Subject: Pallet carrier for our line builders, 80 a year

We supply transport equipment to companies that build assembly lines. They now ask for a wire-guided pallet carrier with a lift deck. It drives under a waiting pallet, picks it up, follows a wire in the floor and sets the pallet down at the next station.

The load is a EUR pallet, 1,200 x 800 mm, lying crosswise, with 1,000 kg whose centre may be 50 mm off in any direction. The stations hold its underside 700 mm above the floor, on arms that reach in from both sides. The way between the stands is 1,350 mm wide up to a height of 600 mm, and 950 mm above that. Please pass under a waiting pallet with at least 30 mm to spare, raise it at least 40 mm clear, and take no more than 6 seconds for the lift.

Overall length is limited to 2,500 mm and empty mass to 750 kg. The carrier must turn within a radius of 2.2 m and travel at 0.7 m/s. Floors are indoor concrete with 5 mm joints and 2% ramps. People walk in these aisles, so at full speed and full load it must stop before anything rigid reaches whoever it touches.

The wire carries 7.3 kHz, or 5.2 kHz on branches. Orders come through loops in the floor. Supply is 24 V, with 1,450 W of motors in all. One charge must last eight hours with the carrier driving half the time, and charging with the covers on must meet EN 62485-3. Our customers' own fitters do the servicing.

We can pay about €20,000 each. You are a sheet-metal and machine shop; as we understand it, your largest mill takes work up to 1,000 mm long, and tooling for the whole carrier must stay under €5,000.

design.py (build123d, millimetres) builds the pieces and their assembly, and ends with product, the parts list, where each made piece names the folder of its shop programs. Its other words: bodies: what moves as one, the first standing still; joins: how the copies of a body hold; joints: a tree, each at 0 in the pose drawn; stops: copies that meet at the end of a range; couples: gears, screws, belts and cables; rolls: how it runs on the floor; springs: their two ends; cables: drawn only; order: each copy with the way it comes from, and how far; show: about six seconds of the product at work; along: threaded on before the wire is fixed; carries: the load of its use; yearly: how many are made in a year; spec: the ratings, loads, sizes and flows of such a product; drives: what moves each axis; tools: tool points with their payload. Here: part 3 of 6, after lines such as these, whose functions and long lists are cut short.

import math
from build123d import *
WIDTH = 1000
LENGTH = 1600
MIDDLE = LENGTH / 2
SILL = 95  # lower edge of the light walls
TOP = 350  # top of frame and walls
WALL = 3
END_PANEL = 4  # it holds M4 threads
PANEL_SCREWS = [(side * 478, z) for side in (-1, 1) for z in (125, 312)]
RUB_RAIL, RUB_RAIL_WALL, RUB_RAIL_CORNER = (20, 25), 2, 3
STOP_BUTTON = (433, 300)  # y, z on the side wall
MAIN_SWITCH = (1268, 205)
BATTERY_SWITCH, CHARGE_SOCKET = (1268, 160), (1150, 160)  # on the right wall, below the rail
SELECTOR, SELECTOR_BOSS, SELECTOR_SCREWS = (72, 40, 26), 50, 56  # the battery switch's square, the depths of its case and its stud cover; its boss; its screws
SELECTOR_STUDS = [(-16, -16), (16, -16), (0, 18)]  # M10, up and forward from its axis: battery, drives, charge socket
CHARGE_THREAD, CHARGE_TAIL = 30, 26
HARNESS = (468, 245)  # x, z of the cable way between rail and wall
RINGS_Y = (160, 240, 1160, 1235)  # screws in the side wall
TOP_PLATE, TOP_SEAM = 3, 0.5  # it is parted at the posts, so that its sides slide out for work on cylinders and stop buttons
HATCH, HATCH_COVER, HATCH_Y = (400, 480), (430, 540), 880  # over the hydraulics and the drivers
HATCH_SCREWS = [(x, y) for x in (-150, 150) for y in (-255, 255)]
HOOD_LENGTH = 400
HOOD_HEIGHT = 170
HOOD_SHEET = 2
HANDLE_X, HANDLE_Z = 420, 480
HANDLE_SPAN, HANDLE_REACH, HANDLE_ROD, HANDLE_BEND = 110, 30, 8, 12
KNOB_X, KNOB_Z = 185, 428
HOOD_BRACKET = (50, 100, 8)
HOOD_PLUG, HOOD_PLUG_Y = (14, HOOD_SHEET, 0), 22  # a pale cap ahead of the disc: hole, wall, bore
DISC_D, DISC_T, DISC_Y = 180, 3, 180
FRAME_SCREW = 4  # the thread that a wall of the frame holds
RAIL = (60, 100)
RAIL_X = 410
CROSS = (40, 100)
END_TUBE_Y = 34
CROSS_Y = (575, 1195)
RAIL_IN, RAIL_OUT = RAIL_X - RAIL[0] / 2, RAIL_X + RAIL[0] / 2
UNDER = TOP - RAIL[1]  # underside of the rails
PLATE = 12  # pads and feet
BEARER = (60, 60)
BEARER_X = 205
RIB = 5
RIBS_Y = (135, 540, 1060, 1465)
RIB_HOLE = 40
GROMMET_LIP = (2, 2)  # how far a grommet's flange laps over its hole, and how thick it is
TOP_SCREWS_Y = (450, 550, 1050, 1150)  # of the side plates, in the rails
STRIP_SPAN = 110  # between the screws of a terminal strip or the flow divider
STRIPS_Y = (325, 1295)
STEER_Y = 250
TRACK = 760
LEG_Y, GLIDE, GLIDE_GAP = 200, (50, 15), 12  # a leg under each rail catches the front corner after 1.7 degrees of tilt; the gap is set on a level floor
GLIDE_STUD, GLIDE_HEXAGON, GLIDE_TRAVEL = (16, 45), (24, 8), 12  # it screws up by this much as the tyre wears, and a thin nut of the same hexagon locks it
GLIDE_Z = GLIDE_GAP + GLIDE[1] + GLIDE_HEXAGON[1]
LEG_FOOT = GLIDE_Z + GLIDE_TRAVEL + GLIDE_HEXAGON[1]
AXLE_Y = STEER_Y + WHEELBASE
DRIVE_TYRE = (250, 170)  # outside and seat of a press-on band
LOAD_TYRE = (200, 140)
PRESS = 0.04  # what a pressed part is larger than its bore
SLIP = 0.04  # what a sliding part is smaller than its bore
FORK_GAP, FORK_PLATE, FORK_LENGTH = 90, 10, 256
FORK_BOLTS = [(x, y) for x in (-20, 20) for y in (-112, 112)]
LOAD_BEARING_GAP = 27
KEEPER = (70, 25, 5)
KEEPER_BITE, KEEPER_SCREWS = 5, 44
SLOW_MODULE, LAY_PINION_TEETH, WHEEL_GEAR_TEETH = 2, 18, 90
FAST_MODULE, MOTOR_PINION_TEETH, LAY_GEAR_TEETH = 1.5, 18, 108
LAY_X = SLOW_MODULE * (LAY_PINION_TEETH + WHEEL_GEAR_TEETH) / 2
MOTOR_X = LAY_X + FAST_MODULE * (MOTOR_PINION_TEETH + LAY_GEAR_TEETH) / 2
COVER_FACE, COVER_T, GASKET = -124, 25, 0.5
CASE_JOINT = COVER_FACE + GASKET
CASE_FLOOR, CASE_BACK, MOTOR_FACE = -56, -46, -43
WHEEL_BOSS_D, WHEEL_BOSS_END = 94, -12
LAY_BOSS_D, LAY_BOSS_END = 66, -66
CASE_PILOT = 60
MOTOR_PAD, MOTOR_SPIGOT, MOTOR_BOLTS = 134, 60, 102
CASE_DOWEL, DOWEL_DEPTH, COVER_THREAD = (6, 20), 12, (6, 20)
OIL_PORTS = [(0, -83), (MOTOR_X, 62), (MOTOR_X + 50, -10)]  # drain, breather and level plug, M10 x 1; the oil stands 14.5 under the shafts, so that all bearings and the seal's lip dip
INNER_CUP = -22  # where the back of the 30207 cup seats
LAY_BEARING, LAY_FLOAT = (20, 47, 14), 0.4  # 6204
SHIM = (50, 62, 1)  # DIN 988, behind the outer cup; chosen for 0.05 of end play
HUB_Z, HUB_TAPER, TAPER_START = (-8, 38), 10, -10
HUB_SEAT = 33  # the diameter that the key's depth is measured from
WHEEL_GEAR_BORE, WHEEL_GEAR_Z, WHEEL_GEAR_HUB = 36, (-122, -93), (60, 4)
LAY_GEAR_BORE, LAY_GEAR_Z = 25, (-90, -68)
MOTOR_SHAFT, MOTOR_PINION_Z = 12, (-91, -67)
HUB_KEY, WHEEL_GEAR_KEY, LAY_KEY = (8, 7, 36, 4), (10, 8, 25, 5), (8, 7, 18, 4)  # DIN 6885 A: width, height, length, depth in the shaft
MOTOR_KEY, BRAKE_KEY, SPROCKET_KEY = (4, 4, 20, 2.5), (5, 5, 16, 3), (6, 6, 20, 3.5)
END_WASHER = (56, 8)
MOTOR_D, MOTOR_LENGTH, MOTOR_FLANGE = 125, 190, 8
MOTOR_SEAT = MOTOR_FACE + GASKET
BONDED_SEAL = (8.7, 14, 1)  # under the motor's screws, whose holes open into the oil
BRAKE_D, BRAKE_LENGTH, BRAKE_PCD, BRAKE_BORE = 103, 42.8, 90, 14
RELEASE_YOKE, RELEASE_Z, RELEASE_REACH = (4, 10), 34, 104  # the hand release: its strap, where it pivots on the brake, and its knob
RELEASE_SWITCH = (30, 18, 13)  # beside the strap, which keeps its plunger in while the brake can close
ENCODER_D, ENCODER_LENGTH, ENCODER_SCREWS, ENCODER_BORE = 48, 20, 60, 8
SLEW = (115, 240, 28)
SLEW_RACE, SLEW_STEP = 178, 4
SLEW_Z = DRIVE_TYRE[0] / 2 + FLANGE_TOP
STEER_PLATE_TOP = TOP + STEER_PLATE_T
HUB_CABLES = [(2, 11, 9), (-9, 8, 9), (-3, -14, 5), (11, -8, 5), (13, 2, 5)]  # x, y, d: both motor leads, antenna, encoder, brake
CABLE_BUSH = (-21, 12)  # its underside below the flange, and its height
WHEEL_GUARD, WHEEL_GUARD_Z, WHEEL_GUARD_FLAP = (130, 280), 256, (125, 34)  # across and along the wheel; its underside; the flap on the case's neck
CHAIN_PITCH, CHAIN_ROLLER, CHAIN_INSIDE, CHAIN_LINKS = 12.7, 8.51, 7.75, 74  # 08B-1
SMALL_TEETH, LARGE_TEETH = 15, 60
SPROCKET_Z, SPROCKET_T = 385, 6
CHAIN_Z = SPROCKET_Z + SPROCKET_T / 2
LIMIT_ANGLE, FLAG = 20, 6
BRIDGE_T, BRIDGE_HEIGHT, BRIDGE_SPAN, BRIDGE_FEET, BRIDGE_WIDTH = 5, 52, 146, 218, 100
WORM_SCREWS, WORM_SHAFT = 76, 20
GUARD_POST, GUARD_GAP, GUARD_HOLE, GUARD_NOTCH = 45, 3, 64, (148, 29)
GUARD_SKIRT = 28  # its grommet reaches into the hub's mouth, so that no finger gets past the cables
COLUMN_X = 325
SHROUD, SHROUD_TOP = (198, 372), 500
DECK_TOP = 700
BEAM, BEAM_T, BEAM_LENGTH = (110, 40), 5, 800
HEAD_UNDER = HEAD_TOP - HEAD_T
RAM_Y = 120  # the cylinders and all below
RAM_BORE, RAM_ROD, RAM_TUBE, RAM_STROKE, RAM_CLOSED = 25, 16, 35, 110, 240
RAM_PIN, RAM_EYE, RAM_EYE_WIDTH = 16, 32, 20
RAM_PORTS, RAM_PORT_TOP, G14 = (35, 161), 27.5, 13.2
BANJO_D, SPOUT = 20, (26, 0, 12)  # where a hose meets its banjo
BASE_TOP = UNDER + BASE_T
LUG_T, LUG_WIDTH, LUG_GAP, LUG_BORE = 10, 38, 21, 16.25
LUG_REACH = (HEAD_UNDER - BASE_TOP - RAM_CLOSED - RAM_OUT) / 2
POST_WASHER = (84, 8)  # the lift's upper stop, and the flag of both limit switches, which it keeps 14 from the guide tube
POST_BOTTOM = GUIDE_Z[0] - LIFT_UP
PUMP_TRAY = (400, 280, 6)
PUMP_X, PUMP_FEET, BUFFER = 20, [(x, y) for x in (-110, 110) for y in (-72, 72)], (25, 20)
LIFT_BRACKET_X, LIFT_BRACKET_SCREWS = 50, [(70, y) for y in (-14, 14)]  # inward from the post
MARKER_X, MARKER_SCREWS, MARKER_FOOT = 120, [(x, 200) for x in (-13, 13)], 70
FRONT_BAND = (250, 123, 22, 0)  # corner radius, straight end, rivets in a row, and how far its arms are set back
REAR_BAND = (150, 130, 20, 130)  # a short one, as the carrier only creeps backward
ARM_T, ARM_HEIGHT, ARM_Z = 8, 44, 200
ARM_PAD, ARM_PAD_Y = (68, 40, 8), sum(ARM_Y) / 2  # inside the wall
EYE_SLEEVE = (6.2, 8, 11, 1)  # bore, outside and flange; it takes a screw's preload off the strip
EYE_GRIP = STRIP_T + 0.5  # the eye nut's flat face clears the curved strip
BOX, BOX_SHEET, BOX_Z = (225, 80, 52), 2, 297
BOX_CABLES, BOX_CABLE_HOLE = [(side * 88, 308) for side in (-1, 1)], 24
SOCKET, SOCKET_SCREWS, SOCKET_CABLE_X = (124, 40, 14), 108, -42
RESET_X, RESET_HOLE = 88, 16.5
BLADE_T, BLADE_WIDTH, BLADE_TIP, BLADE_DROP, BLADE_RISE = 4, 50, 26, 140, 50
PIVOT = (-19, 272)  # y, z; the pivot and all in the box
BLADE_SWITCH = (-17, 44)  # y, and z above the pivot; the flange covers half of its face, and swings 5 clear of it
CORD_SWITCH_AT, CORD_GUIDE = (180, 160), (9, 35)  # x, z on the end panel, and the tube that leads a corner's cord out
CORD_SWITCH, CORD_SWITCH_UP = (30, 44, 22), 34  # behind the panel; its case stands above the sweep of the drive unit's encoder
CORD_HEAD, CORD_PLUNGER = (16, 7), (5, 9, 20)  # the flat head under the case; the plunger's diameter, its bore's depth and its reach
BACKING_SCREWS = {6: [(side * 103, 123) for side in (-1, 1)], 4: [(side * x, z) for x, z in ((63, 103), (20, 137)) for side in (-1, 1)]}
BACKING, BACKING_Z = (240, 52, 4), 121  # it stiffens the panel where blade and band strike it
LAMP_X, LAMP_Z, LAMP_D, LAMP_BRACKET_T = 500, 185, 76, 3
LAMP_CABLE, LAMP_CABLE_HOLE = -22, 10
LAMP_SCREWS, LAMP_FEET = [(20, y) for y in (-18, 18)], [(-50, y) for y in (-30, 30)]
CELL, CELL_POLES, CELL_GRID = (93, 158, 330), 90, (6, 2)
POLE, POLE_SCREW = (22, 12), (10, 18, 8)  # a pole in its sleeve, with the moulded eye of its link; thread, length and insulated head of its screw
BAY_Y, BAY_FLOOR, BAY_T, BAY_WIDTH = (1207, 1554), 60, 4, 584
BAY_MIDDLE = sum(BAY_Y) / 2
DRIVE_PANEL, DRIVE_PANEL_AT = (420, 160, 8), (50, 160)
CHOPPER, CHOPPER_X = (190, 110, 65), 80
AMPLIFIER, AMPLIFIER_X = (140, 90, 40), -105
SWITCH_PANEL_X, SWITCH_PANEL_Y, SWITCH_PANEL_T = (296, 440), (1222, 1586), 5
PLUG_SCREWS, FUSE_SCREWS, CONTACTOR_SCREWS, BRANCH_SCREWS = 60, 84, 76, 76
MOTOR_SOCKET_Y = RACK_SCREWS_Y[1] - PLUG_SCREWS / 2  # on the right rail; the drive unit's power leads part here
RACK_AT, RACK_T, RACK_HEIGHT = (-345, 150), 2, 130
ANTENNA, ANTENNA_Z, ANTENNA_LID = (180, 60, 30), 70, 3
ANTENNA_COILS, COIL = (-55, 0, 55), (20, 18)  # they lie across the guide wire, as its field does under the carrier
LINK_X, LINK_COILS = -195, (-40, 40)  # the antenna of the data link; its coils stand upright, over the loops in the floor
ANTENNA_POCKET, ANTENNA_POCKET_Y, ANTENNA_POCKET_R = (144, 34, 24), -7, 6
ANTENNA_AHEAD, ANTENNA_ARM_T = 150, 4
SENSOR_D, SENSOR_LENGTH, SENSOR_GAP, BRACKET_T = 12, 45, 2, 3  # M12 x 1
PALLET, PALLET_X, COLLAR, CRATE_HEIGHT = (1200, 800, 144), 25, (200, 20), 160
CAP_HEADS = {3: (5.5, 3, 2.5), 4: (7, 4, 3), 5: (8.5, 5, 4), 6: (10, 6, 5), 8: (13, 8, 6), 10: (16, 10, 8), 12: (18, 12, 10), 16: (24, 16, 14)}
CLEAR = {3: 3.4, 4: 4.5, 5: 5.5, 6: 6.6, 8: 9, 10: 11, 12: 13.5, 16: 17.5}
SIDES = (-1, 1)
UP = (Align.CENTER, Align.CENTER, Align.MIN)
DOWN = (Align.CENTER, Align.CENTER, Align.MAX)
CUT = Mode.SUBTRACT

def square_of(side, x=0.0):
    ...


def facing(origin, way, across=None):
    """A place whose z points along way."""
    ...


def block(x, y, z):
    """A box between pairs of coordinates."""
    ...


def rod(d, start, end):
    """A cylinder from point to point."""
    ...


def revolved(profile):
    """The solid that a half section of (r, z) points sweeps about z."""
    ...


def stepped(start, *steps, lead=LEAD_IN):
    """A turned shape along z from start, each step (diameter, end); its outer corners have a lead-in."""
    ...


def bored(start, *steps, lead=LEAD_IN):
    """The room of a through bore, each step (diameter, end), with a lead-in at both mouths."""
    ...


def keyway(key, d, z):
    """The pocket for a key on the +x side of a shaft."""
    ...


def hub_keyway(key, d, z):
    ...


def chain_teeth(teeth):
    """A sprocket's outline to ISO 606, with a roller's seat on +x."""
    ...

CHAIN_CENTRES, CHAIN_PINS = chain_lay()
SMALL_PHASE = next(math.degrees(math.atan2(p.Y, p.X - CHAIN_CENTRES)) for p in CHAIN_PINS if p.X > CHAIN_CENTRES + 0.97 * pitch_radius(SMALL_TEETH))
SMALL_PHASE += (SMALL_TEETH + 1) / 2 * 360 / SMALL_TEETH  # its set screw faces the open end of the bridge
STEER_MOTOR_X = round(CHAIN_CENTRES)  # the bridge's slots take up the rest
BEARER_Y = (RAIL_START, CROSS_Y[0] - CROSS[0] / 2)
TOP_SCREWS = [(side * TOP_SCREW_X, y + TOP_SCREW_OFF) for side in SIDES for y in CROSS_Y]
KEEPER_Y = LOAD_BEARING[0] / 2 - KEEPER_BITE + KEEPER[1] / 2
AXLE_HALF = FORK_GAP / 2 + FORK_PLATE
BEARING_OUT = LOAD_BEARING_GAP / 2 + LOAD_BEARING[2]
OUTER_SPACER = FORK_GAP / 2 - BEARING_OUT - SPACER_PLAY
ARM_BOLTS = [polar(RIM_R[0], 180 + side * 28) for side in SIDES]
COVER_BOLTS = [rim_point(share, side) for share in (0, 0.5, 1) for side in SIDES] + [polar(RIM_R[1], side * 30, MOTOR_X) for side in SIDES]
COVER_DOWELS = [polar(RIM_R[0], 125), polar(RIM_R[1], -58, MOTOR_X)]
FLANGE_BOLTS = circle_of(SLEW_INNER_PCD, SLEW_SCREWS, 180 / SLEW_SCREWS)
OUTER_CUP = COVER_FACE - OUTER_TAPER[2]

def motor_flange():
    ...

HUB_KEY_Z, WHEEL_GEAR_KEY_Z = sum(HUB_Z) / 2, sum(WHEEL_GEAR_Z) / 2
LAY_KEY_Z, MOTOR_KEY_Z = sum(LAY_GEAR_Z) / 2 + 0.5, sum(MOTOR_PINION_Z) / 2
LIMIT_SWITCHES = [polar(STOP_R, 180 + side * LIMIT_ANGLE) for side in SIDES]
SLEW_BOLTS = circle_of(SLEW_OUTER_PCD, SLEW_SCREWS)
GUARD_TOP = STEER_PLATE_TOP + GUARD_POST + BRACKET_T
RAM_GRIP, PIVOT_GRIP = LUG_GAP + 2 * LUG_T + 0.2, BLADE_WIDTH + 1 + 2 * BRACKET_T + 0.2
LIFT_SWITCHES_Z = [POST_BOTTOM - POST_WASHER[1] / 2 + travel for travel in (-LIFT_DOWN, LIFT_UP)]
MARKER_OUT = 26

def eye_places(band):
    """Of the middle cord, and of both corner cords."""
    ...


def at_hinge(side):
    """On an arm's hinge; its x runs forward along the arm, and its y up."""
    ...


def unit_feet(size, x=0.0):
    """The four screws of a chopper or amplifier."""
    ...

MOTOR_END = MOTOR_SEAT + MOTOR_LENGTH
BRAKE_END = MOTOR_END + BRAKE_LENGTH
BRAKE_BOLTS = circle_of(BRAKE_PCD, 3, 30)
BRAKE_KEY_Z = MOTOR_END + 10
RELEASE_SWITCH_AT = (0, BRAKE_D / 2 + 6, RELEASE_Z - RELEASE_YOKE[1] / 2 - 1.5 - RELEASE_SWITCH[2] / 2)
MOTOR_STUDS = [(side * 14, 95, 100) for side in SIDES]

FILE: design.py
def make_traction_motor():
    with BuildPart() as motor:
        with BuildSketch(Plane.XY.offset(MOTOR_SEAT)):
            add(motor_flange())
        extrude(amount=MOTOR_FLANGE)
        add(stepped(MOTOR_SEAT - 4, (MOTOR_SPIGOT - SLIP, MOTOR_SEAT + 1), (MOTOR_D - 3, MOTOR_SEAT + 24), (MOTOR_D, MOTOR_END - 40), (MOTOR_D - 3, MOTOR_END)))
        add(block((-28, 28), (50, 85), (75, 125)))  # terminal block
        add([rod(8, (x, 85, z), (x, y, z)) for x, y, z in MOTOR_STUDS])
        add(stepped(MOTOR_SEAT - 4, (17.1, MOTOR_SEAT + 25), (76, MOTOR_END - 25), (17.1, MOTOR_END), lead=0), mode=CUT)
        add([rod(5, (x, y, MOTOR_END - 12), (x, y, MOTOR_END)) for x, y in BRAKE_BOLTS], mode=CUT)
    return motor.part


def make_traction_rotor():
    with BuildPart() as rotor:
        add(stepped(MOTOR_PINION_Z[0], (MOTOR_SHAFT + PRESS / 2, MOTOR_PINION_Z[1]), (17, MOTOR_SEAT + 25.2), (75, MOTOR_END - 25.2), (17, MOTOR_END),
                    (BRAKE_BORE, MOTOR_END + 21), (ENCODER_BORE - SLIP, BRAKE_END + ENCODER_LENGTH - 4), lead=0.5))
        add([keyway(MOTOR_KEY, MOTOR_SHAFT, MOTOR_KEY_Z), keyway(BRAKE_KEY, BRAKE_BORE, BRAKE_KEY_Z)], mode=CUT)
    return rotor.part


def make_brake_body():
    """Coil body and armature plate, standing on three sleeves over the disc."""
    with BuildPart() as body:
        add(stepped(7.2, (BRAKE_D - 1, 13.2), (BRAKE_D, BRAKE_LENGTH)))
        with Locations(*BRAKE_BOLTS):
            Cylinder(4.5, 8, align=UP)
            Hole(5.3 / 2)
        Hole(31 / 2)
        with Locations(*[(side * ENCODER_SCREWS / 2, 0, BRAKE_LENGTH) for side in SIDES]):
            Hole(3 / 2, 8)
    return body.part


def make_brake_lever():
    """Pulled outward and latched, it frees the wheel, so that a dead carrier can be pushed."""
    (t, width), r = RELEASE_YOKE, BRAKE_D / 2 + 1
    with BuildPart() as lever:
        with BuildSketch(Plane.XY.offset(RELEASE_Z - width / 2)):
            Circle(r + t)
            Circle(r, mode=CUT)
            with Locations((0, -width / 2)):
                Rectangle(2 * BRAKE_D, BRAKE_D, align=(Align.CENTER, Align.MAX), mode=CUT)
        extrude(amount=width)
        add([rod(6, (side * BRAKE_D / 2, 0, RELEASE_Z), (side * (r + t + 2), 0, RELEASE_Z)) for side in SIDES])
        add(rod(8, (0, r + 1, RELEASE_Z), (0, RELEASE_REACH, RELEASE_Z)))
        with Locations((0, RELEASE_REACH, RELEASE_Z)):
            Sphere(10)
    return lever.part


def make_release_switch():
    """It opens both stop channels as soon as the lever leaves its rest, so that a carrier with a freed brake can't be started."""
    (width, high, deep), strap, r = RELEASE_SWITCH, RELEASE_Z - RELEASE_YOKE[1] / 2, BRAKE_D / 2 + 1 + RELEASE_YOKE[0] / 2
    with BuildPart() as switch:
        with Locations(RELEASE_SWITCH_AT):
            Box(width, high, deep)
        Cylinder(BRAKE_D / 2, BRAKE_LENGTH, align=UP, mode=CUT)
        add(rod(3, (0, r, RELEASE_SWITCH_AT[2]), (0, r, strap)))
    return switch.part


def make_brake_disc():
    with BuildPart() as disc:
        add(stepped(0.1, (79, 7), (30, 20), lead=0))
        Hole(BRAKE_BORE / 2)
        add(hub_keyway(BRAKE_KEY, BRAKE_BORE, (0, 20)), mode=CUT)
    return disc.part


def make_encoder():
    with BuildPart() as encoder:
        with BuildSketch():
            SlotCenterToCenter(ENCODER_SCREWS, 12)
            with GridLocations(ENCODER_SCREWS, 1, 2, 1):
                Circle(CLEAR[3] / 2, mode=CUT)
        extrude(amount=2)
        add(stepped(0, (ENCODER_D, ENCODER_LENGTH)))
        add(stepped(0, (14.2, 5), (36, 9), (14.2, ENCODER_LENGTH - 3), lead=0), mode=CUT)
    return encoder.part


def make_encoder_disc():
    with BuildPart() as disc:
        add(stepped(0.5, (14, 6), (34, 8), (14, ENCODER_LENGTH - 4), lead=0))
        Hole(ENCODER_BORE / 2)
    return disc.part


def make_slew_outer():
    _, d, width = SLEW
    race, groove, mid = SLEW_RACE / 2 + 0.1, 7, (width - SLEW_STEP) / 2
    with BuildPart() as ring:
        add(revolved([(race, 0), (d / 2 - 1, 0), (d / 2, 1), (d / 2, width - 1), (d / 2 - 1, width), (race, width), (race, mid + groove), (race + groove, mid), (race, mid - groove)]))
        with Locations(*SLEW_BOLTS):
            Hole(10 / 2)
    return ring.part


def make_slew_inner():
    bore, _, width = SLEW
    race, ridge, mid = SLEW_RACE / 2, 7, (width + SLEW_STEP) / 2
    with BuildPart() as ring:
        add(revolved([(bore / 2 + 1, 0), (race, 0), (race, mid - ridge), (race + ridge, mid), (race, mid + ridge), (race, width), (bore / 2 + 1, width), (bore / 2, width - 1), (bore / 2, 1)]))
        with Locations(*FLANGE_BOLTS):
            Hole(CLEAR[10] / 2)
    return ring.part


WORM_AXIS, WORM_TOP = (38, 40), 65  # y, z of the motor; height of the gearbox
WORM_Z = STEER_PLATE_TOP + BRIDGE_HEIGHT
SPROCKET_KEY_Z = CHAIN_Z + 11 - WORM_Z


def make_steering_motor():
    y, z = WORM_AXIS
    with BuildPart() as motor:
        with BuildSketch():
            RectangleRounded(WORM_SCREWS + 16, WORM_SCREWS + 16, 8)
            with Locations(*square_of(WORM_SCREWS)):
                Circle(6 / 2, mode=CUT)
        extrude(amount=12)
        add(stepped(0, (80, WORM_TOP), lead=3))
        add([rod(46, (-44, y, z), (60, y, z)), rod(76, (60, y, z), (195, y, z))])
        add(stepped(0, (WORM_SHAFT + 0.1, 20), (60, 45), lead=0), mode=CUT)
    return motor.part


def make_steering_shaft():
    with BuildPart() as shaft:
        add(stepped(CHAIN_Z - 5 - WORM_Z, (WORM_SHAFT, 20.2), (59, 44.8), lead=0.5))  # with its worm wheel
        add(keyway(SPROCKET_KEY, WORM_SHAFT, SPROCKET_KEY_Z), mode=CUT)
    return shaft.part


def make_tachogenerator():
    return stepped(0, (44, 6), (38, 34), lead=1.5)


def make_potentiometer():
    return stepped(0, (42, 4), (36, 24))


def make_small_sprocket():
    with BuildPart() as sprocket:
        with BuildSketch():
            add(chain_teeth(SMALL_TEETH))
        extrude(amount=3.6, both=True)
        Cylinder(45 / 2, 24.4, align=UP)
        Hole(WORM_SHAFT / 2)
        add([hub_keyway(SPROCKET_KEY, WORM_SHAFT, (-4, 25)), rod(6, (10, 0, 14), (23, 0, 14))], mode=CUT)
    return sprocket.part


def make_chain():
    middle = Wire.make_polygon(CHAIN_PINS)
    band = Face(middle.offset_2d(5.5, kind=Kind.INTERSECTION), [middle.offset_2d(-5.5, kind=Kind.INTERSECTION)])
    with BuildPart() as chain:
        with BuildSketch(Plane.XY.offset(CHAIN_INSIDE / 2), Plane.XY.offset(-CHAIN_INSIDE / 2 - 3.3)):
            add(band)
        extrude(amount=3.3, dir=(0, 0, 1))
        with Locations(*CHAIN_PINS):
            Cylinder(CHAIN_ROLLER / 2, CHAIN_INSIDE)
    return chain.part


# Hydraulics

def ram_eye(z, way):
    with BuildPart() as eye:
        with BuildSketch(Plane.YZ):
            with Locations((0, z)):
                Circle(RAM_EYE / 2)
                with Locations((0, way * 10)):
                    Rectangle(0.8 * RAM_EYE, 20)
                Circle(RAM_PIN / 2 + 0.1, mode=CUT)
        extrude(amount=RAM_EYE_WIDTH / 2, both=True)
    return eye.part


def make_ram_barrel():
    """The lower pin lies along x, and the G1/4 ports face +y."""
    front = RAM_CLOSED - 32
    with BuildPart() as barrel:
        add(stepped(20, (RAM_TUBE, front), lead=2))
        add([rod(G14 + 8, (0, 0, z), (0, RAM_PORT_TOP, z)) for z in RAM_PORTS])
        add([rod(G14, (0, RAM_PORT_TOP - 12, z), (0, RAM_PORT_TOP, z)) for z in RAM_PORTS], mode=CUT)
        add(stepped(31, (RAM_BORE, 51 + RAM_STROKE), (RAM_ROD + 0.1, front), lead=0), mode=CUT)
        add(ram_eye(0, 1))
    return barrel.part


def make_ram_rod():
    with BuildPart() as piston:
        add(stepped(31, (RAM_BORE - 0.1, 51), (RAM_ROD, RAM_CLOSED - 18), lead=0))
        add(ram_eye(RAM_CLOSED, -1))
    return piston.part


def banjo(*sides):
    """Its hoses leave along x, to those sides."""
    with BuildPart() as fitting:
        add(stepped(-10, (G14, 0), (BANJO_D, 23), lead=0.5))
        with BuildSketch(Plane.XY.offset(23)):
            RegularPolygon(17 / 2, 6, major_radius=False)
        extrude(amount=6)
        add([rod(13, (0, 0, SPOUT[2]), (side * SPOUT[0], 0, SPOUT[2])) for side in sides])
    return fitting.part


def make_holding_valve():
    """It locks the oil in its own cylinder, and opens on the pressure in the rod end."""
    with BuildPart() as valve:
        add(banjo(1))
        add(stepped(23, (BANJO_D, 40), (12, 48)))
    return valve.part


PUMP_AXIS, PUMP_PORT, PUMP_TEE = 72, (0, 80, 150), (26, 38, 158)  # port A lifts, and the tee on port B lowers


def make_power_pack():
    """Tank, pump block with its valves and hand pump, and motor with its starter."""
    with BuildPart() as pack:
        with BuildSketch():
            RectangleRounded(2 * PUMP_FEET[-1][0] + 30, 2 * PUMP_FEET[-1][1] + 24, 8)
            with Locations(*PUMP_FEET):
                Circle(CLEAR[6] / 2, mode=CUT)
        extrude(amount=5)
        add(block((-35, 35), (-52, 52), (0, 128)))
        add(facing((-35, 0, PUMP_AXIS), (-1, 0, 0)) * stepped(0, (100, 10), (126, 165), lead=8))
        add(facing((35, 0, PUMP_AXIS), (1, 0, 0)) * stepped(0, (96, 12), (114, 160), lead=4))
        add([block((95, 145), (-25, 25), (120, 158)), rod(30, (0, -20, 128), (0, -20, 162)), rod(32, (-120, 0, 125), (-120, 0, 146))])
        add([block((-9, 9), (52, 72), (103, PUMP_PORT[2] + 9)), rod(13, (0, 70, PUMP_PORT[2]), PUMP_PORT)])  # the elbow on port A
        add([rod(26, (-20, -50, 60), (-20, -76, 60)), rod(14, (-20, -66, 60), (-20, -66, 140))])  # the hand pump, with the socket for its lever
        x, y, z = PUMP_TEE
        add([rod(20, (0, y, 128), (0, y, z + 8)), rod(13, (-x, y, z), PUMP_TEE)])
    return pack.part


def make_buffer():
    with BuildPart() as buffer:
        add(stepped(-PUMP_TRAY[2], (6, 0), (BUFFER[0], BUFFER[1]), lead=0.5))
        with Locations((0, 0, BUFFER[1])):
            Cylinder(6 / 2, 8, align=DOWN, mode=CUT)
    return buffer.part


DIVIDER_PORT, DIVIDER_INLET = (50, 14, 32), (-12, 44, 32)


def make_flow_divider():
    x, y, z = DIVIDER_PORT
    with BuildPart() as divider:
        with BuildSketch():
            RectangleRounded(STRIP_SPAN + 20, 44, 5)
            with GridLocations(STRIP_SPAN, 1, 2, 1):
                Circle(CLEAR[FRAME_SCREW] / 2, mode=CUT)
        extrude(amount=6)
        with Locations(*[(k * 20.5, 0, 5) for k in (-1.5, -0.5, 0.5, 1.5)]):
            Box(19.5, 56, 50, align=UP)  # four gear sections on one shaft
        add(block((-40, 40), (-26, 26), (5, 53)))
        add([rod(13, (8 - x, side * y, z), (x - 8, side * y, z)) for side in SIDES])
        add([rod(13, (-x + 3, side * y, z), (x - 3, side * y, z)) for side in SIDES])
        add([block((1, 19), (20, DIVIDER_INLET[1] + 9), (z - 9, z + 9)), rod(13, (10, *DIVIDER_INLET[1:]), DIVIDER_INLET)])  # the elbow on the inlet
    return divider.part


# Electrical units

POLES = [(0, side * CELL_POLES / 2) for side in SIDES]


def make_cell():
    with BuildPart() as cell:
        Box(*CELL, align=UP)
        fillet(cell.edges().filter_by(Axis.Z) + cell.edges().group_by(Axis.Z)[0], 4)
        with Locations(*[(x, y, CELL[2]) for x, y in POLES]):
            Cylinder(POLE[0] / 2, POLE[1], align=UP)
        with Locations(*[(x, y, CELL[2] + POLE[1]) for x, y in POLES]):
            Hole(POLE_SCREW[0] / 2, POLE_SCREW[1] + 3)
        with Locations((0, 0, CELL[2])):
            Cylinder(17, 10, align=UP)  # vent plug
    return cell.part


def make_pole_screw():
    d, length, head = POLE_SCREW
    with BuildPart() as screw:
        add(stepped(-length, (d, 0), (POLE[0], 2), lead=0.5))
        with BuildSketch(Plane.XY.offset(2)):
            RegularPolygon(19 / 2, 6, major_radius=False)
        extrude(amount=head - 2)
    return screw.part

def footed(size, feet, screw, t=4):
    """A case on a foot plate."""
    reach = [2 * max(abs(p[k]) for p in feet) + 2.6 * screw for k in (0, 1)]
    with BuildPart() as unit:
        with BuildSketch():
            RectangleRounded(max(reach[0], size[0]), max(reach[1], size[1]), 2)
            with Locations(*feet):
                Circle(CLEAR[screw] / 2, mode=CUT)
        extrude(amount=t)
        with BuildSketch():
            RectangleRounded(*size[:2], 2)
        extrude(amount=size[2])
    return unit.part


CHOPPER_BARS = (-57, -19, 19, 57)  # B-, B+, M-, M+


def make_chopper():
    with BuildPart() as chopper:
        add(footed((CHOPPER[0] - 32, *CHOPPER[1:]), unit_feet(CHOPPER), 4, 6))
        with Locations(*[(x, 0, CHOPPER[2]) for x in CHOPPER_BARS]):
            Box(20, 90, 5, align=UP)
    return chopper.part


def make_amplifier():
    with BuildPart() as amplifier:
        add(footed((AMPLIFIER[0] - 32, *AMPLIFIER[1:]), unit_feet(AMPLIFIER), 4, 6))
        with Locations((0, 25, AMPLIFIER[2])):
            Box(90, 16, 12, align=UP)  # plug-in terminals
    return amplifier.part


def terminal_cover(size, floor, high, notches):
    """It clips over a unit's studs; each notch lets a cable out."""
    with BuildPart() as cover:
        with BuildSketch(Plane.XY.offset(floor)):
            RectangleRounded(*size, 2)
        extrude(amount=high)
        with Locations((0, 0, floor)):
            Box(size[0] - 3, size[1] - 3, high - 2, align=UP, mode=CUT)
        with Locations(*[(x, y, floor) for x, y in notches]):
            Box(14, 14, high - 2, align=UP, mode=CUT)
    return cover.part


def make_contactor():
    with BuildPart() as contactor:
        add(footed((52, 58, 70), [(0, side * CONTACTOR_SCREWS / 2) for side in SIDES], 4))
        with Locations(*[(0, side * 16, 70) for side in SIDES]):
            Cylinder(5, 12, align=UP)
        add(terminal_cover((52, 58), 70, 18, [(0, -29), (0, 29), (-26, -16)]))
    return contactor.part


def make_fuse():
    with BuildPart() as fuse:
        add(footed((30, 70, 26), [(0, side * FUSE_SCREWS / 2) for side in SIDES], 4))
        with Locations(*[(0, side * 25, 26) for side in SIDES]):
            Cylinder(5, 12, align=UP)
        add(block((-10, 10), (-25, 25), (26, 32)))
        add(terminal_cover((30, 70), 26, 20, [(0, -35), (15, 25)]))
    return fuse.part


def make_branch_fuses():
    """One stud takes the supply, and a stud behind each fuse gives it out."""
    with BuildPart() as fuses:
        add(footed((44, 60, 26), [(0, side * BRANCH_SCREWS / 2) for side in SIDES], 4))
        with Locations((0, 20, 26), *[(side * 11, -20, 26) for side in SIDES]):
            Cylinder(5, 12, align=UP)
        add([block((side * 5, side * 17), (-13, 12), (26, 32)) for side in SIDES])
        add(terminal_cover((44, 60), 26, 16, [(-22, 20), (22, -20), (-11, -30)]))
    return fuses.part


def power_socket():
    with BuildPart() as socket:
        add(footed((46, 50, 26), [(side * PLUG_SCREWS / 2, 0) for side in SIDES], 4))
        add(block((-19, 19), (-25, -5), (4, 22)), mode=CUT)
    return socket.part


def power_plug(handle):
    with BuildPart() as plug:
        add([block((-23, 23), (-75, -25), (0.5, 26)), block((-19, 19), (-25, -5), (4, 22))])
        if handle:
            add([block((side * 23, side * 17), (-62, -54), (26, 52)) for side in SIDES] + [block((-23, 23), (-62, -54), (46, 54))])
    return plug.part


STRIP_BODY, STRIP_WAYS, STRIP_PITCH, STRIP_ENTRY = (94, 22, 24), 9, 10, 14
TRUNK_PLUG, TRUNK_SUNK = (31, 9, 20), 7  # 20 poles in two rows, at a pitch of 3


def make_terminal_strip():
    """The trunk plugs into its top, and each switch, lamp or coil into a socket in its sides."""
    with BuildPart() as strip:
        add(footed(STRIP_BODY, [(side * STRIP_SPAN / 2, 0) for side in SIDES], FRAME_SCREW, 6))
        with Locations((0, 0, STRIP_ENTRY)):
            with GridLocations(STRIP_PITCH, STRIP_BODY[1], STRIP_WAYS, 2):
                Box(8.4, 4, 10, mode=CUT)
        with Locations((0, 0, STRIP_BODY[2] - TRUNK_SUNK)):
            add(make_trunk_plug(), mode=CUT)
    return strip.part


def make_trunk_plug():
    with BuildPart() as plug:
        Box(*TRUNK_PLUG, align=UP)
        with Locations((0, TRUNK_PLUG[1] / 2)):
            Box(4, 3, TRUNK_PLUG[2] - 4, align=UP)  # key and latch
    return plug.part


def make_horn():
    with BuildPart() as horn:
        with BuildSketch():
            with Locations((0, -35)):
                SlotCenterToCenter(70, 24, rotation=90)
            Circle(CLEAR[FRAME_SCREW] / 2, mode=CUT)
        extrude(amount=6)
        with Locations((0, -60)):
            add(stepped(6, (50, 22), (84, 32), (60, 38), lead=2))
    return horn.part


def make_sensor():
    """Its face lies on z = 0."""
    return stepped(0, (SENSOR_D, SENSOR_LENGTH - 5), (10, SENSOR_LENGTH), lead=0.5)


def make_cord_switch():
    """Its neck passes the panel, whose face lies on z = 0; the cord leaves the guide tube over a flare."""
    (d, reach), (bore, deep, _) = CORD_GUIDE, CORD_PLUNGER
    with BuildPart() as switch:
        with BuildSketch(Plane.XY.offset(-END_PANEL)):
            with Locations((0, CORD_SWITCH_UP)):
                RectangleRounded(*CORD_SWITCH[:2], 3)
        extrude(amount=-CORD_SWITCH[2])
        with BuildSketch(Plane.XY.offset(-END_PANEL)):
            with Locations((0, CORD_SWITCH_UP / 2)):
                SlotCenterToCenter(CORD_SWITCH_UP, CORD_HEAD[0], rotation=90)
        extrude(amount=-CORD_HEAD[1])
        add(stepped(-END_PANEL, (SENSOR_D, 8), (d, reach), lead=0.5))
        add(bored(-deep, (bore + 0.2, reach)), mode=CUT)
    return switch.part


def make_cord_plunger():
    """The cord pulls it out against a spring; it opens both contacts by going in 2."""
    return stepped(2 - CORD_PLUNGER[1], (CORD_PLUNGER[0], CORD_PLUNGER[2]), lead=0.5)


def make_coil():
    """A bobbin with square cheeks, about its middle."""
    with BuildPart() as coil:
        Cylinder(COIL[1] / 2, COIL[1])
        with Locations(*[(0, 0, side * (COIL[1] / 2 - 1)) for side in SIDES]):
            Box(COIL[0], COIL[0], 2)
    return coil.part


def make_harness_ring():
    """Its foot lies on z = 0."""
    reach = WIDTH / 2 - WALL - HARNESS[0]
    with BuildPart() as ring:
        with BuildSketch(Plane.XZ):
            with Locations((0, reach)):
                Circle(RIB_HOLE / 2 + 1)
            Rectangle(16, 14, align=(Align.CENTER, Align.MIN))
            with Locations((0, reach)):
                Circle(RIB_HOLE / 2 - 1, mode=CUT)
        extrude(amount=6, both=True)
        Cylinder(5 / 2, 8, align=UP, mode=CUT)
    return ring.part


def button_body(d, collar):
    return stepped(-13, (d, 0), (collar, 0.4 * d), lead=0.6)


def button_head(d, start, high):
    with BuildPart() as head:
        add(stepped(start, (0.45 * d, start + high - 0.45 * d), (d, start + high), lead=0))
        fillet(head.edges().group_by(Axis.Z)[-1], 0.24 * d)
    return head.part


def make_switch_knob():
    with BuildPart() as knob:
        add(stepped(0.4 * 22, (44, 16), lead=1.5))
        with BuildSketch(Plane.XY.offset(16)):
            SlotOverall(44, 12)
        extrude(amount=16)
    return knob.part


SELECTOR_BACK = -WALL - SELECTOR[1]


def make_battery_switch_body():
    """It is screwed behind the wall, whose face lies on z = 0, and its boss carries the knob through."""
    with BuildPart() as body:
        with BuildSketch(Plane.XY.offset(SELECTOR_BACK)):
            RectangleRounded(SELECTOR[0], SELECTOR[0], 2)
        extrude(amount=SELECTOR[1])
        add(stepped(-WALL - 2, (SELECTOR_BOSS, 0.4 * 22)))
        with Locations(*[(x, y, -WALL) for x, y in square_of(SELECTOR_SCREWS)]):
            Cylinder(5 / 2, 12, align=DOWN, mode=CUT)
        add([make_battery_switch_knob(), make_battery_switch_contacts()], mode=CUT)
    return body.part


def make_battery_switch_knob():
    """With its spindle, and the contact rotor that it turns inside the case."""
    with BuildPart() as knob:
        add(make_switch_knob())
        add(stepped(SELECTOR_BACK + 12, (SELECTOR_BOSS, SELECTOR_BACK + 20), (10, 10), lead=0))
    return knob.part


def make_battery_switch_contacts():
    """Three studs, their heads in the case, for the lugs of 16 mm2 cables, under their cover."""
    side, _, deep = SELECTOR
    with BuildPart() as contacts:
        with BuildSketch(Plane.XY.offset(SELECTOR_BACK)):
            RectangleRounded(side, side, 2)
        extrude(amount=-2)
        with Locations(*[(x, y, SELECTOR_BACK) for x, y in SELECTOR_STUDS]):
            add(stepped(4 - deep, (10, 4), (16, 8), lead=0))
        add(terminal_cover((side, side), 2 - SELECTOR_BACK, deep - 2, [(x, -math.copysign(side / 2, y)) for x, y in SELECTOR_STUDS]), rotation=(180, 0, 0))
    return contacts.part


def make_charge_socket():
    """With its cap on."""
    return stepped(-43, (CHARGE_TAIL, -14), (CHARGE_THREAD, 0), (42, 6), (36, 20))


def button_contacts(size):
    return block((-size[0] / 2, size[0] / 2), (-size[1] / 2, size[1] / 2), (-13, -size[2]))


INSERT_RIM = block((-40, 40), (3.5 - SOCKET[1] / 2, SOCKET[1] / 2 - 3.5), (2, 6))


def make_pendant_socket():
    """The housing with its locking bar."""
    with BuildPart() as housing:
        with BuildSketch():
            RectangleRounded(*SOCKET[:2], 4)
            with GridLocations(SOCKET_SCREWS, 1, 2, 1):
                Circle(CLEAR[4] / 2, mode=CUT)
        extrude(amount=4)
        with BuildSketch():
            RectangleRounded(SOCKET_SCREWS - 12, SOCKET[1] - 4, 4)
        extrude(amount=SOCKET[2])
        with BuildSketch(Plane.XY.offset(2)):
            RectangleRounded(SOCKET_SCREWS - 18, SOCKET[1] - 10, 2)
        extrude(amount=SOCKET[2], mode=CUT)
        add(INSERT_RIM, mode=CUT)
        ends = [(side * (SOCKET_SCREWS / 2 - 7), 2 - SOCKET[1] / 2) for side in SIDES]
        add([block((x - 2, x + 2), (y - 2, y + 4), (4, SOCKET[2] + 12)) for x, y in ends] + [rod(5, *((x, y + 1, SOCKET[2] + 9) for x, y in ends))])
    return housing.part


def make_pendant_insert():
    with BuildPart() as insert:
        with BuildSketch(Plane.XY.offset(2)):
            RectangleRounded(SOCKET_SCREWS - 18, SOCKET[1] - 10, 2)
        extrude(amount=SOCKET[2])
        add(INSERT_RIM)
        with Locations((0, 0, SOCKET[2] + 2)):
            with GridLocations(10, 12, 8, 2):
                Hole(1.5, 6)
    return insert.part


def make_lamp_base():
    with BuildPart() as base:
        add(stepped(0, (LAMP_D, 12)))
        with Locations(*LAMP_SCREWS):
            Cylinder(4 / 2, 10, align=UP, mode=CUT)
    return base.part


LAMP_GROMMET, BOX_GROMMET = (LAMP_CABLE_HOLE, END_PANEL + WALL, 4), (BOX_CABLE_HOLE, END_PANEL, 18)  # hole, wall, bore
RIB_GROMMET, GUARD_GROMMET = (RIB_HOLE, RIB, 34), (GUARD_HOLE, BRACKET_T, 56, GUARD_SKIRT)


def grommet(hole, wall, bore, skirt=0):
    """Its flange lies on z = 0, and a conical lip springs out behind the wall."""
    (lap, t), r = GROMMET_LIP, hole / 2
    tail = [(bore / 2, -wall - t - skirt), (r - lap / 4, -wall - t - skirt)] if skirt else [(bore / 2, -wall - t)]
    return revolved([(bore / 2, t), *tail, (r - lap / 4, -wall - t), (r + lap / 2, -wall), (r, -wall), (r, 0), (r + lap, 0), (r + lap, t)])


def make_cable_bush():
    """It grips the drive unit's cables, so that they twist in their loops above it and not at their terminals."""
    with BuildPart() as bush:
        add(stepped(0, (CASE_PILOT + 0.2, CABLE_BUSH[1])))
        for x, y, d in HUB_CABLES:
            with Locations((x, y)):
                Hole(d / 2)
    return bush.part


def make_lamp_lens():
    """A ribbed dome."""
    ribs = [(LAMP_D / 2 - 2 - k - step, 12 + 7 * k + rise) for k in range(5) for step, rise in ((2.5, 0), (0, 3.5))]
    return revolved([*ribs, (LAMP_D / 2 - 10, 49), (20, 58), (0, 62), (0, 59), (19, 55), (LAMP_D / 2 - 12, 47), (LAMP_D / 2 - 8, 12)])


def make_lamp_bulb():
    with BuildPart() as bulb:
        add(rod(15, (0, 0, 12), (0, 0, 32)))
        with Locations((0, 0, 38)):
            Sphere(11)
    return bulb.part


def make_star_knob():
    with BuildPart() as knob:
        with BuildSketch(Plane.XY.offset(13)) as star:
            Circle(40 / 2)
            with PolarLocations(22.4, 7):
                Circle(6, mode=CUT)
            fillet(star.vertices(), 2.4)
        extrude(amount=13)
        add(stepped(-10, (8, 0), (14, 13), lead=0.6))
    return knob.part


def make_eye_sleeve():
    bore, d, flange, t = EYE_SLEEVE
    with BuildPart() as sleeve:
        add(stepped(-EYE_GRIP, (d, 0), (flange, t), lead=0))
        Hole(bore / 2)
    return sleeve.part


def make_eye_nut():
    with BuildPart() as nut:
        Cylinder(17 / 2, 9, align=UP)
        with Locations(Location((0, 0, 18), (90, 0, 0))):
            Torus(11, 3)
        Cylinder(6 / 2, 8, align=UP, mode=CUT)
    return nut.part


# The load

def make_pallet():
    """EUR pallet to EN 13698-1"""
    length, width, high = PALLET
    runners = [(side * (width - 100) / 2, 100) for side in SIDES] + [(0, 145)]
    with BuildPart() as pallet:
        for y, wide in runners:
            add(block((-length / 2, length / 2), (y - wide / 2, y + wide / 2), (0, 22)))
            with Locations((0, y, 22)):
                with GridLocations((length - 145) / 2, 1, 3, 1):
                    Box(145, wide, 78, align=UP)
        with Locations((0, 0, 100)):
            with GridLocations((length - 145) / 2, 1, 3, 1):
                Box(145, width, 22, align=UP)
        for y, wide in [(0, 145), *((side * y, wide) for side in SIDES for y, wide in ((164, 100), ((width - 145) / 2, 145)))]:
            add(block((-length / 2, length / 2), (y - wide / 2, y + wide / 2), (high - 22, high)))
    return pallet.part


def make_collar():
    with BuildPart() as collar:
        with BuildSketch():
            Rectangle(*PALLET[:2])
            Rectangle(PALLET[0] - 2 * COLLAR[1], PALLET[1] - 2 * COLLAR[1], mode=CUT)
        extrude(amount=COLLAR[0])
    return collar.part


def make_collar_corner():
    """Its tongues reach down over the pallet."""
    with BuildPart() as hinge:
        add([block((-2, 65), (-2, 0), (0, COLLAR[0])), block((-2, 0), (-2, 65), (0, COLLAR[0])), block((25, 65), (-2, 0), (-40, 0)), block((-2, 0), (25, 65), (-40, 0))])
    return hinge.part


def make_collar_strap():
    return block((-2, 0), (-45, 45), (0, COLLAR[0]))


def make_insulator():
    sheds = [(r, 200 + 25 * k + z) for k in range(8) for r, z in ((150, 0), (175, 7), (175, 14))]
    return revolved([(120, 0), (190, 0), (190, 20), (150, 24), *sheds, (150, 400), (150, 515), (245, 520), (245, 545), (120, 545)])


def make_pipe_casting():
    with BuildPart() as casting:
        add(stepped(-280, (400, -250), (350, 250), (400, 280), lead=4))
        add([rod(310, (0, 0, -280), (0, 0, 230)), rod(320, (0, 0, 255), (0, 0, 280))], mode=CUT)
    return casting.part


def make_crate():
    return block((-250, 250), (-310, 310), (0, CRATE_HEIGHT))


def make_flange_stack():
    with BuildPart() as rings:
        add(stepped(0, (460, 25), (400, 45), (460, 70), (400, 90), (460, 115), lead=3))
        Hole(150)
    return rings.part


# Where every copy stands

def at(base, points, z=0.0, flip=False):
    """Places on base's plane; flipped ones point the other way."""
    return [base * Pos(x, y, z) * Rot(180 * flip, 0, 0) for x, y in points]


def each(bases, *places):
    return [base * place for base in bases for place in places]


def on_wall(side, y, z, depth=0.0):
    return facing((side * (WIDTH / 2 - depth), y, z), (side, 0, 0), (0, 0, 1))


def key_on(base, key, d, z):
    return base * Pos(d / 2 - key[3], 0, z)


HERE, OVER = Location(), Rot(180, 0, 0)
ENDS = [HERE, Pos(0, LENGTH) * Rot(0, 0, 180)]
ARMS = [end * Pos(0, band[3]) for end, band in zip(ENDS, (FRONT_BAND, REAR_BAND))]
HINGES = each(ARMS, *map(at_hinge, SIDES))
KNUCKLES = each(HINGES, Rot(-90, 0, 0))
NOSES = each(ENDS, facing((0, 0, 0), (0, -1, 0), (1, 0, 0)))
COLUMNS = [Pos(-COLUMN_X, MIDDLE) * Rot(0, 0, 180), Pos(COLUMN_X, MIDDLE)]
HALVES = each(COLUMNS, HERE, Rot(0, 0, 180))
RAMS = [Pos(side * COLUMN_X, MIDDLE + end * RAM_Y, BASE_TOP + LUG_REACH) * Rot(0, 0, 90 + 90 * end) for side in SIDES for end in SIDES]
RAM_PINS = [facing((side * (COLUMN_X - LUG_GAP / 2 - LUG_T), MIDDLE + end * RAM_Y, z), (side, 0, 0), (0, 1, 0))
            for z in (BASE_TOP + LUG_REACH, HEAD_UNDER - LUG_REACH) for side in SIDES for end in SIDES]
LUGS = [facing((side * COLUMN_X + leaf * (LUG_GAP + LUG_T) / 2, MIDDLE + end * RAM_Y, z), (way, 0, 0), (0, 1, 0))
        for z, way in ((BASE_TOP + LUG_REACH, 1), (HEAD_UNDER - LUG_REACH, -1)) for side in SIDES for end in SIDES for leaf in SIDES]
AXLES = [facing((side * TRACK / 2, AXLE_Y, LOAD_TYRE[0] / 2), (side, 0, 0), (0, side, 0)) for side in SIDES]
FORKS = [Pos(side * TRACK / 2, AXLE_Y, UNDER - PLATE - FORK_PLATE) for side in SIDES]
STEER = Pos(0, STEER_Y)
GEARBOX = facing((0, STEER_Y, DRIVE_TYRE[0] / 2), (1, 0, 0), (0, 1, 0))
LAYSHAFT = GEARBOX * Pos(LAY_X, 0) * Rot(0, 0, 180 / LAY_PINION_TEETH)
MOTOR = GEARBOX * Pos(MOTOR_X, 0)
ROTOR = MOTOR * Rot(0, 0, 180 / MOTOR_PINION_TEETH)
WORM = STEER * Pos(STEER_MOTOR_X, 0, WORM_Z)
WORM_OUT = WORM * Rot(0, 0, SMALL_PHASE)
SMALL_SPROCKET = WORM_OUT * Pos(0, 0, CHAIN_Z - WORM_Z)
PUMP = Pos(PUMP_X, MIDDLE, UNDER - RAIL[1] + BUFFER[1])
LIFT_TUBES = each(ENDS, Pos(0, MIDDLE - RAM_Y))
MARKERS = each(LIFT_TUBES, Pos(MARKER_X, -RAIL[0] / 2))
LIFT_BRACKET = Pos(-COLUMN_X, MIDDLE, UNDER)
EYES = [end * eye for end, band in zip(ENDS, (FRONT_BAND, REAR_BAND)) for eye in eye_places(band)]
CORD_SWITCHES = each(NOSES, *[Pos(side * CORD_SWITCH_AT[0], CORD_SWITCH_AT[1]) for side in SIDES])
BOXES = each(NOSES, Pos(0, BOX_Z, BOX[2]))
PIVOTS = each(ENDS, Pos(0, *PIVOT))
PIVOT_PINS = each(PIVOTS, facing((-PIVOT_GRIP / 2 + 0.1, 0, 0), (1, 0, 0), (0, 1, 0)))
LAMPS = each(NOSES, Pos(-LAMP_X, LAMP_Z) * Rot(0, 0, 180), Pos(LAMP_X, LAMP_Z))
HOODS = each(ENDS, Pos(0, HOOD_LENGTH / 2, TOP + HOOD_HEIGHT))
HANDLES = each(NOSES, *[Pos(side * HANDLE_X, HANDLE_Z) for side in SIDES])
TRAY_AT = Pos(0, BAY_MIDDLE, BAY_FLOOR + BAY_T)
CELLS = [((k - (CELL_GRID[0] - 1) / 2) * CELL[0] * -row, row * CELL[1] / 2) for row in (1, -1) for k in range(CELL_GRID[0])]
HEAT_SINK = facing((DRIVE_PANEL_AT[0], BAY_Y[0], DRIVE_PANEL_AT[1]), (0, -1, 0), (1, 0, 0))
SWITCH_TOP = TOP + SWITCH_PANEL_T
RACK = Pos(*RACK_AT, TOP)
MOTOR_SOCKET = Pos(RAIL_X, MOTOR_SOCKET_Y, TOP) * Rot(0, 0, -90)
STRIPS = [*(Pos(-RAIL_X, y, TOP) * Rot(0, 0, 90) for y in STRIPS_Y), Pos(0, MIDDLE - RAM_Y, UNDER)]
DIVIDER = Pos(0, MIDDLE + RAM_Y, UNDER)
ANTENNAS = [facing((0, STEER_Y - ANTENNA_AHEAD, ANTENNA_Z), (0, -1, 0), (1, 0, 0)), *(facing((x, BAY_Y[1], ANTENNA_Z), (0, 1, 0), (-1, 0, 0)) for x in (0, LINK_X))]
COIL_Z = ANTENNA[2] - ANTENNA_POCKET[2] + COIL[0] / 2
STOP_BUTTONS = [on_wall(side, *STOP_BUTTON) for side in SIDES]
SWITCH = on_wall(-1, *MAIN_SWITCH)
ISOLATOR, CHARGER = on_wall(1, *BATTERY_SWITCH), on_wall(1, *CHARGE_SOCKET)
RESETS = each(BOXES, Pos(RESET_X, 0))
RINGS = [(side, y) for side in SIDES for y in RINGS_Y]
LIMIT_Z = SPROCKET_Z + SPROCKET_T + CAP_HEADS[FLAG][1] + SENSOR_GAP
HATCH_AT = Pos(0, HATCH_Y, TOP)
TAB_Z = DECK_TOP - BEAM[1] / 2 - BRACKET_T
LOAD = Pos(PALLET_X, MIDDLE, DECK_TOP)
LOAD_FLOOR = LOAD * Pos(0, 0, PALLET[2])

# Each proximity switch: its face, and how far behind that its lock nut stands
SENSORS = [
    *((STEER * Pos(x, y, LIMIT_Z), GUARD_TOP - LIMIT_Z) for x, y in LIMIT_SWITCHES),
    *((facing((POST_WASHER[0] / 2 + SENSOR_GAP - COLUMN_X, MIDDLE, z), (1, 0, 0), (0, 1, 0)), LIFT_BRACKET_X + BRACKET_T - POST_WASHER[0] / 2 - SENSOR_GAP) for z in LIFT_SWITCHES_Z),
    *((end * facing((side * (BLADE_WIDTH / 2 + 1), BLADE_SWITCH[0], PIVOT[1] + BLADE_SWITCH[1]), (side, 0, 0), (0, 0, 1)), BRACKET_T - 0.5) for end in ENDS for side in SIDES),
    *((marker * Pos(0, -MARKER_OUT, MARKER_FOOT - 28), 28 + BRACKET_T) for marker in MARKERS),
    (Pos(0, MIDDLE, DECK_TOP - SENSOR_GAP) * OVER, DECK_TOP - SENSOR_GAP - TAB_Z),
]

PLACES = {
    # frame
    "Lift tube": each(LIFT_TUBES, Pos(0, 0, UNDER - RAIL[1] / 2)),
    "Rail": [Pos(side * RAIL_X, MIDDLE, TOP - RAIL[1] / 2) for side in SIDES],
    "End tube": each(ENDS, Pos(0, END_TUBE_Y, TOP - CROSS[1] / 2)),
    "Cross tube": [Pos(0, y, TOP - CROSS[1] / 2) for y in CROSS_Y],
    "Bearer": [Pos(side * BEARER_X, sum(BEARER_Y) / 2, TOP - PLATE - BEARER[1] / 2) for side in SIDES],
    "Steering pad": [STEER * Pos(side * BEARER_X, 0, TOP - PLATE) for side in SIDES],
    "Hood bracket": each(ENDS, *[facing((side * KNOB_X, HOOD_LENGTH - HOOD_SHEET - HOOD_BRACKET[2] / 2, TOP), (0, -side, 0), (side, 0, 0)) for side in SIDES]),
    "Lift base": each(COLUMNS, Pos(0, 0, UNDER)),
    "Lug": LUGS,
    "Pump tray": [Pos(0, MIDDLE, UNDER - RAIL[1] - PUMP_TRAY[2])],
    "Wheel pad": [Pos(side * TRACK / 2, AXLE_Y, UNDER - PLATE / 2) * Rot(0, 0, 90 - 90 * side) for side in SIDES],
    "Leg": [Pos(side * RAIL_X, LEG_Y, (UNDER + LEG_FOOT + PLATE) / 2) for side in SIDES],
    "Leg foot": [Pos(side * RAIL_X, LEG_Y, LEG_FOOT) for side in SIDES],
    "Glide": [Pos(side * RAIL_X, LEG_Y, GLIDE_Z) * OVER for side in SIDES],
    "Glide nut": [Pos(side * RAIL_X, LEG_Y, LEG_FOOT - GLIDE_HEXAGON[1]) for side in SIDES],
    "Battery cradle": [Pos(0, BAY_MIDDLE, BAY_FLOOR)],
    "Bay partition": [facing((side * (BAY_WIDTH - BAY_T) / 2, BAY_MIDDLE, BAY_FLOOR + BAY_T), (1, 0, 0), (0, 1, 0)) for side in SIDES],
    "Rib": [facing((side * RAIL_OUT, y, SILL), (0, -side, 0), (side, 0, 0)) for side in SIDES for y in RIBS_Y],
    "Rub rail": [Pos(side * (WIDTH / 2 - WALL - RUB_RAIL[0] / 2), MIDDLE, SILL - RUB_RAIL[1] / 2) for side in SIDES],
    "Left wall": [Pos(-WIDTH / 2, MIDDLE)],
    "Right wall": [Pos(WIDTH / 2, MIDDLE)],
    "Arm pad": [facing((side * (WIDTH / 2 - WALL - ARM_PAD[2] / 2), y, ARM_Z), (1, 0, 0), (0, -end, 0)) for side in SIDES for end, y in zip(SIDES, (ARM_PAD_Y, LENGTH - REAR_BAND[3] - ARM_PAD_Y))],
    "Wall nut": [facing((x, MIDDLE + end * (MIDDLE - END_PANEL - WALL), z), (0, -end, 0)) for x, z in PANEL_SCREWS for end in SIDES],
    "Rib grommet": [facing((side * HARNESS[0], y + RIB / 2, HARNESS[1]), (0, 1, 0)) for side in SIDES for y in RIBS_Y],
    # panels and hoods
    "End panel": NOSES,
    "Panel screw": [place for nose in NOSES for place in at(nose, PANEL_SCREWS)],
    "Backing plate": each(NOSES, Pos(0, BACKING_Z, -END_PANEL - BACKING[2])),
    "Backing screw": [place for nose in NOSES for place in at(nose, BACKING_SCREWS[6])],
    "Small backing screw": [place for nose in NOSES for place in at(nose, BACKING_SCREWS[4])],
    "Top plate": [Pos(0, MIDDLE, TOP)],
    "Top plate screw": at(HERE, TOP_SCREWS, TOP + TOP_PLATE),
    "Side plate": each(COLUMNS, Pos(-COLUMN_X, 0, TOP)),
    "Side plate screw": at(HERE, [(side * RAIL_X, y) for side in SIDES for y in TOP_SCREWS_Y], TOP + TOP_PLATE),
    "Hatch nut": at(HATCH_AT, HATCH_SCREWS, 0, True),
    "Hatch cover": [HATCH_AT * Pos(0, 0, TOP_PLATE)],
    "Hatch screw": at(HATCH_AT, HATCH_SCREWS, 2 * TOP_PLATE),
    "Shroud": each(HALVES, Pos(SHROUD[0] / 2, 0, TOP + TOP_PLATE) * Rot(0, 0, 90)),
    "Hood": HOODS[:1],
    "Battery hood": HOODS[1:],
    "Hood plug": [Pos(0, HOOD_PLUG_Y, TOP + HOOD_HEIGHT)],
    "Handle": HANDLES,
    "Handle screw": [place for handle in HANDLES for place in at(handle, [(side * HANDLE_SPAN / 2, 0) for side in SIDES], -HOOD_SHEET, True)],
    "Hood disc": [Pos(0, DISC_Y, TOP + HOOD_HEIGHT)],
    "Hood knob": each(ENDS, *[facing((side * KNOB_X, HOOD_LENGTH, KNOB_Z), (0, 1, 0)) for side in SIDES]),
    # load wheels
    "Fork plate": FORKS,
    "Fork cheek": each(AXLES, *[Pos(0, 0, side * (FORK_GAP + FORK_PLATE) / 2) for side in SIDES]),
    "Fork bolt": [place for fork in FORKS for place in at(fork, FORK_BOLTS, 0, True)],
    "Load hub": AXLES,
    "Load band": AXLES,
    "Load tyre": AXLES,
    "Load bearing outer ring": each(AXLES, Pos(0, 0, -BEARING_OUT), Pos(0, 0, LOAD_BEARING_GAP / 2)),
    "Load bearing inner ring": each(AXLES, Pos(0, 0, -BEARING_OUT), Pos(0, 0, LOAD_BEARING_GAP / 2)),
    "Bore circlip": each(AXLES, OVER * Pos(0, 0, BEARING_OUT), Pos(0, 0, BEARING_OUT)),
    "Inner spacer": each(AXLES, Pos(0, 0, -LOAD_BEARING_GAP / 2)),
    "Outer spacer": each(AXLES, Pos(0, 0, -BEARING_OUT - OUTER_SPACER), Pos(0, 0, BEARING_OUT)),
    "Load axle": AXLES,
    "Keeper": each(AXLES, Pos(0, KEEPER_Y, AXLE_HALF)),
    "Keeper screw": each(AXLES, *[Pos(side * KEEPER_SCREWS / 2, KEEPER_Y, AXLE_HALF + KEEPER[2]) for side in SIDES]),
    # gearbox and drive wheel
    "Gear case": [GEARBOX],
    "Gasket": [GEARBOX * Pos(0, 0, COVER_FACE)],
    "Gear cover": [GEARBOX * Pos(0, 0, COVER_FACE)],
    "Cover dowel": at(GEARBOX, COVER_DOWELS, CASE_JOINT + 10 - CASE_DOWEL[1]),
    "Cover screw": at(GEARBOX, COVER_BOLTS, COVER_FACE - COVER_T, True),
    "Antenna arm screw": at(GEARBOX, ARM_BOLTS, COVER_FACE - COVER_T - ANTENNA_ARM_T, True),
    "Drain plug": at(GEARBOX, OIL_PORTS[:1], COVER_FACE - COVER_T, True),
    "Breather": at(GEARBOX, OIL_PORTS[1:2], COVER_FACE - COVER_T, True),
    "Level plug": at(GEARBOX, OIL_PORTS[2:], COVER_FACE - COVER_T, True),
    "Inner cup": [GEARBOX * Pos(0, 0, INNER_CUP) * OVER],
    "Inner cone": [GEARBOX * Pos(0, 0, INNER_CUP) * OVER],
    "Outer cup": [GEARBOX * Pos(0, 0, OUTER_CUP)],
    "Outer cone": [GEARBOX * Pos(0, 0, OUTER_CUP)],
    "Shim": [GEARBOX * Pos(0, 0, OUTER_CUP - SHIM[2])],
    "Shaft seal": [GEARBOX * Pos(0, 0, WHEEL_BOSS_END - 1) * OVER],
    "Wheel shaft": [GEARBOX],
    "Wheel gear": [GEARBOX],
    "Wheel gear key": [key_on(GEARBOX, WHEEL_GEAR_KEY, WHEEL_GEAR_BORE, WHEEL_GEAR_KEY_Z)],
    "Hub key": [key_on(GEARBOX, HUB_KEY, HUB_SEAT, HUB_KEY_Z)],
    "Drive hub": [GEARBOX],
    "Drive band": [GEARBOX],
    "Drive tyre": [GEARBOX],
    "End washer": [GEARBOX * Pos(0, 0, HUB_Z[1])],
    "End screw": [GEARBOX * Pos(0, 0, HUB_Z[1] + END_WASHER[1]), *each(COLUMNS, Pos(0, 0, POST_BOTTOM - POST_WASHER[1]) * OVER)],
    "Layshaft": [LAYSHAFT],
    "Lay gear": [LAYSHAFT],
    "Lay key": [key_on(LAYSHAFT, LAY_KEY, LAY_GEAR_BORE, LAY_KEY_Z)],
    "Lay bearing outer ring": each([LAYSHAFT], Pos(0, 0, COVER_FACE - LAY_BEARING[2]), Pos(0, 0, LAY_BOSS_END)),
    "Lay bearing inner ring": each([LAYSHAFT], Pos(0, 0, COVER_FACE - LAY_BEARING[2]), Pos(0, 0, LAY_BOSS_END)),
    "Traction motor": [MOTOR],
    "Traction rotor": [ROTOR],
    "Motor gasket": [MOTOR * Pos(0, 0, MOTOR_FACE)],
    "Bonded seal": at(MOTOR, square_of(MOTOR_BOLTS), MOTOR_SEAT + MOTOR_FLANGE),

    "Motor screw": at(MOTOR, square_of(MOTOR_BOLTS), MOTOR_SEAT + MOTOR_FLANGE + BONDED_SEAL[2]),
    "Motor pinion": [ROTOR],
    "Motor key": [key_on(ROTOR, MOTOR_KEY, MOTOR_SHAFT, MOTOR_KEY_Z)],
    "Brake body": [MOTOR * Pos(0, 0, MOTOR_END)],
    "Brake lever": [MOTOR * Pos(0, 0, MOTOR_END)],
    "Release switch": [MOTOR * Pos(0, 0, MOTOR_END)],
    "Brake disc": [ROTOR * Pos(0, 0, MOTOR_END)],
    "Brake key": [key_on(ROTOR, BRAKE_KEY, BRAKE_BORE, BRAKE_KEY_Z)],
    "Brake screw": at(MOTOR, BRAKE_BOLTS, BRAKE_END),
    "Encoder": [MOTOR * Pos(0, 0, BRAKE_END)],
    "Encoder disc": [MOTOR * Pos(0, 0, BRAKE_END)],
    "Encoder screw": at(MOTOR, [(side * ENCODER_SCREWS / 2, 0) for side in SIDES], BRAKE_END + 2),
    "Antenna arm": [GEARBOX],
    "Cable bush": [STEER * Pos(0, 0, SLEW_Z + CABLE_BUSH[0])],
    "Wheel guard": [STEER * Pos(0, 0, WHEEL_GUARD_Z)],
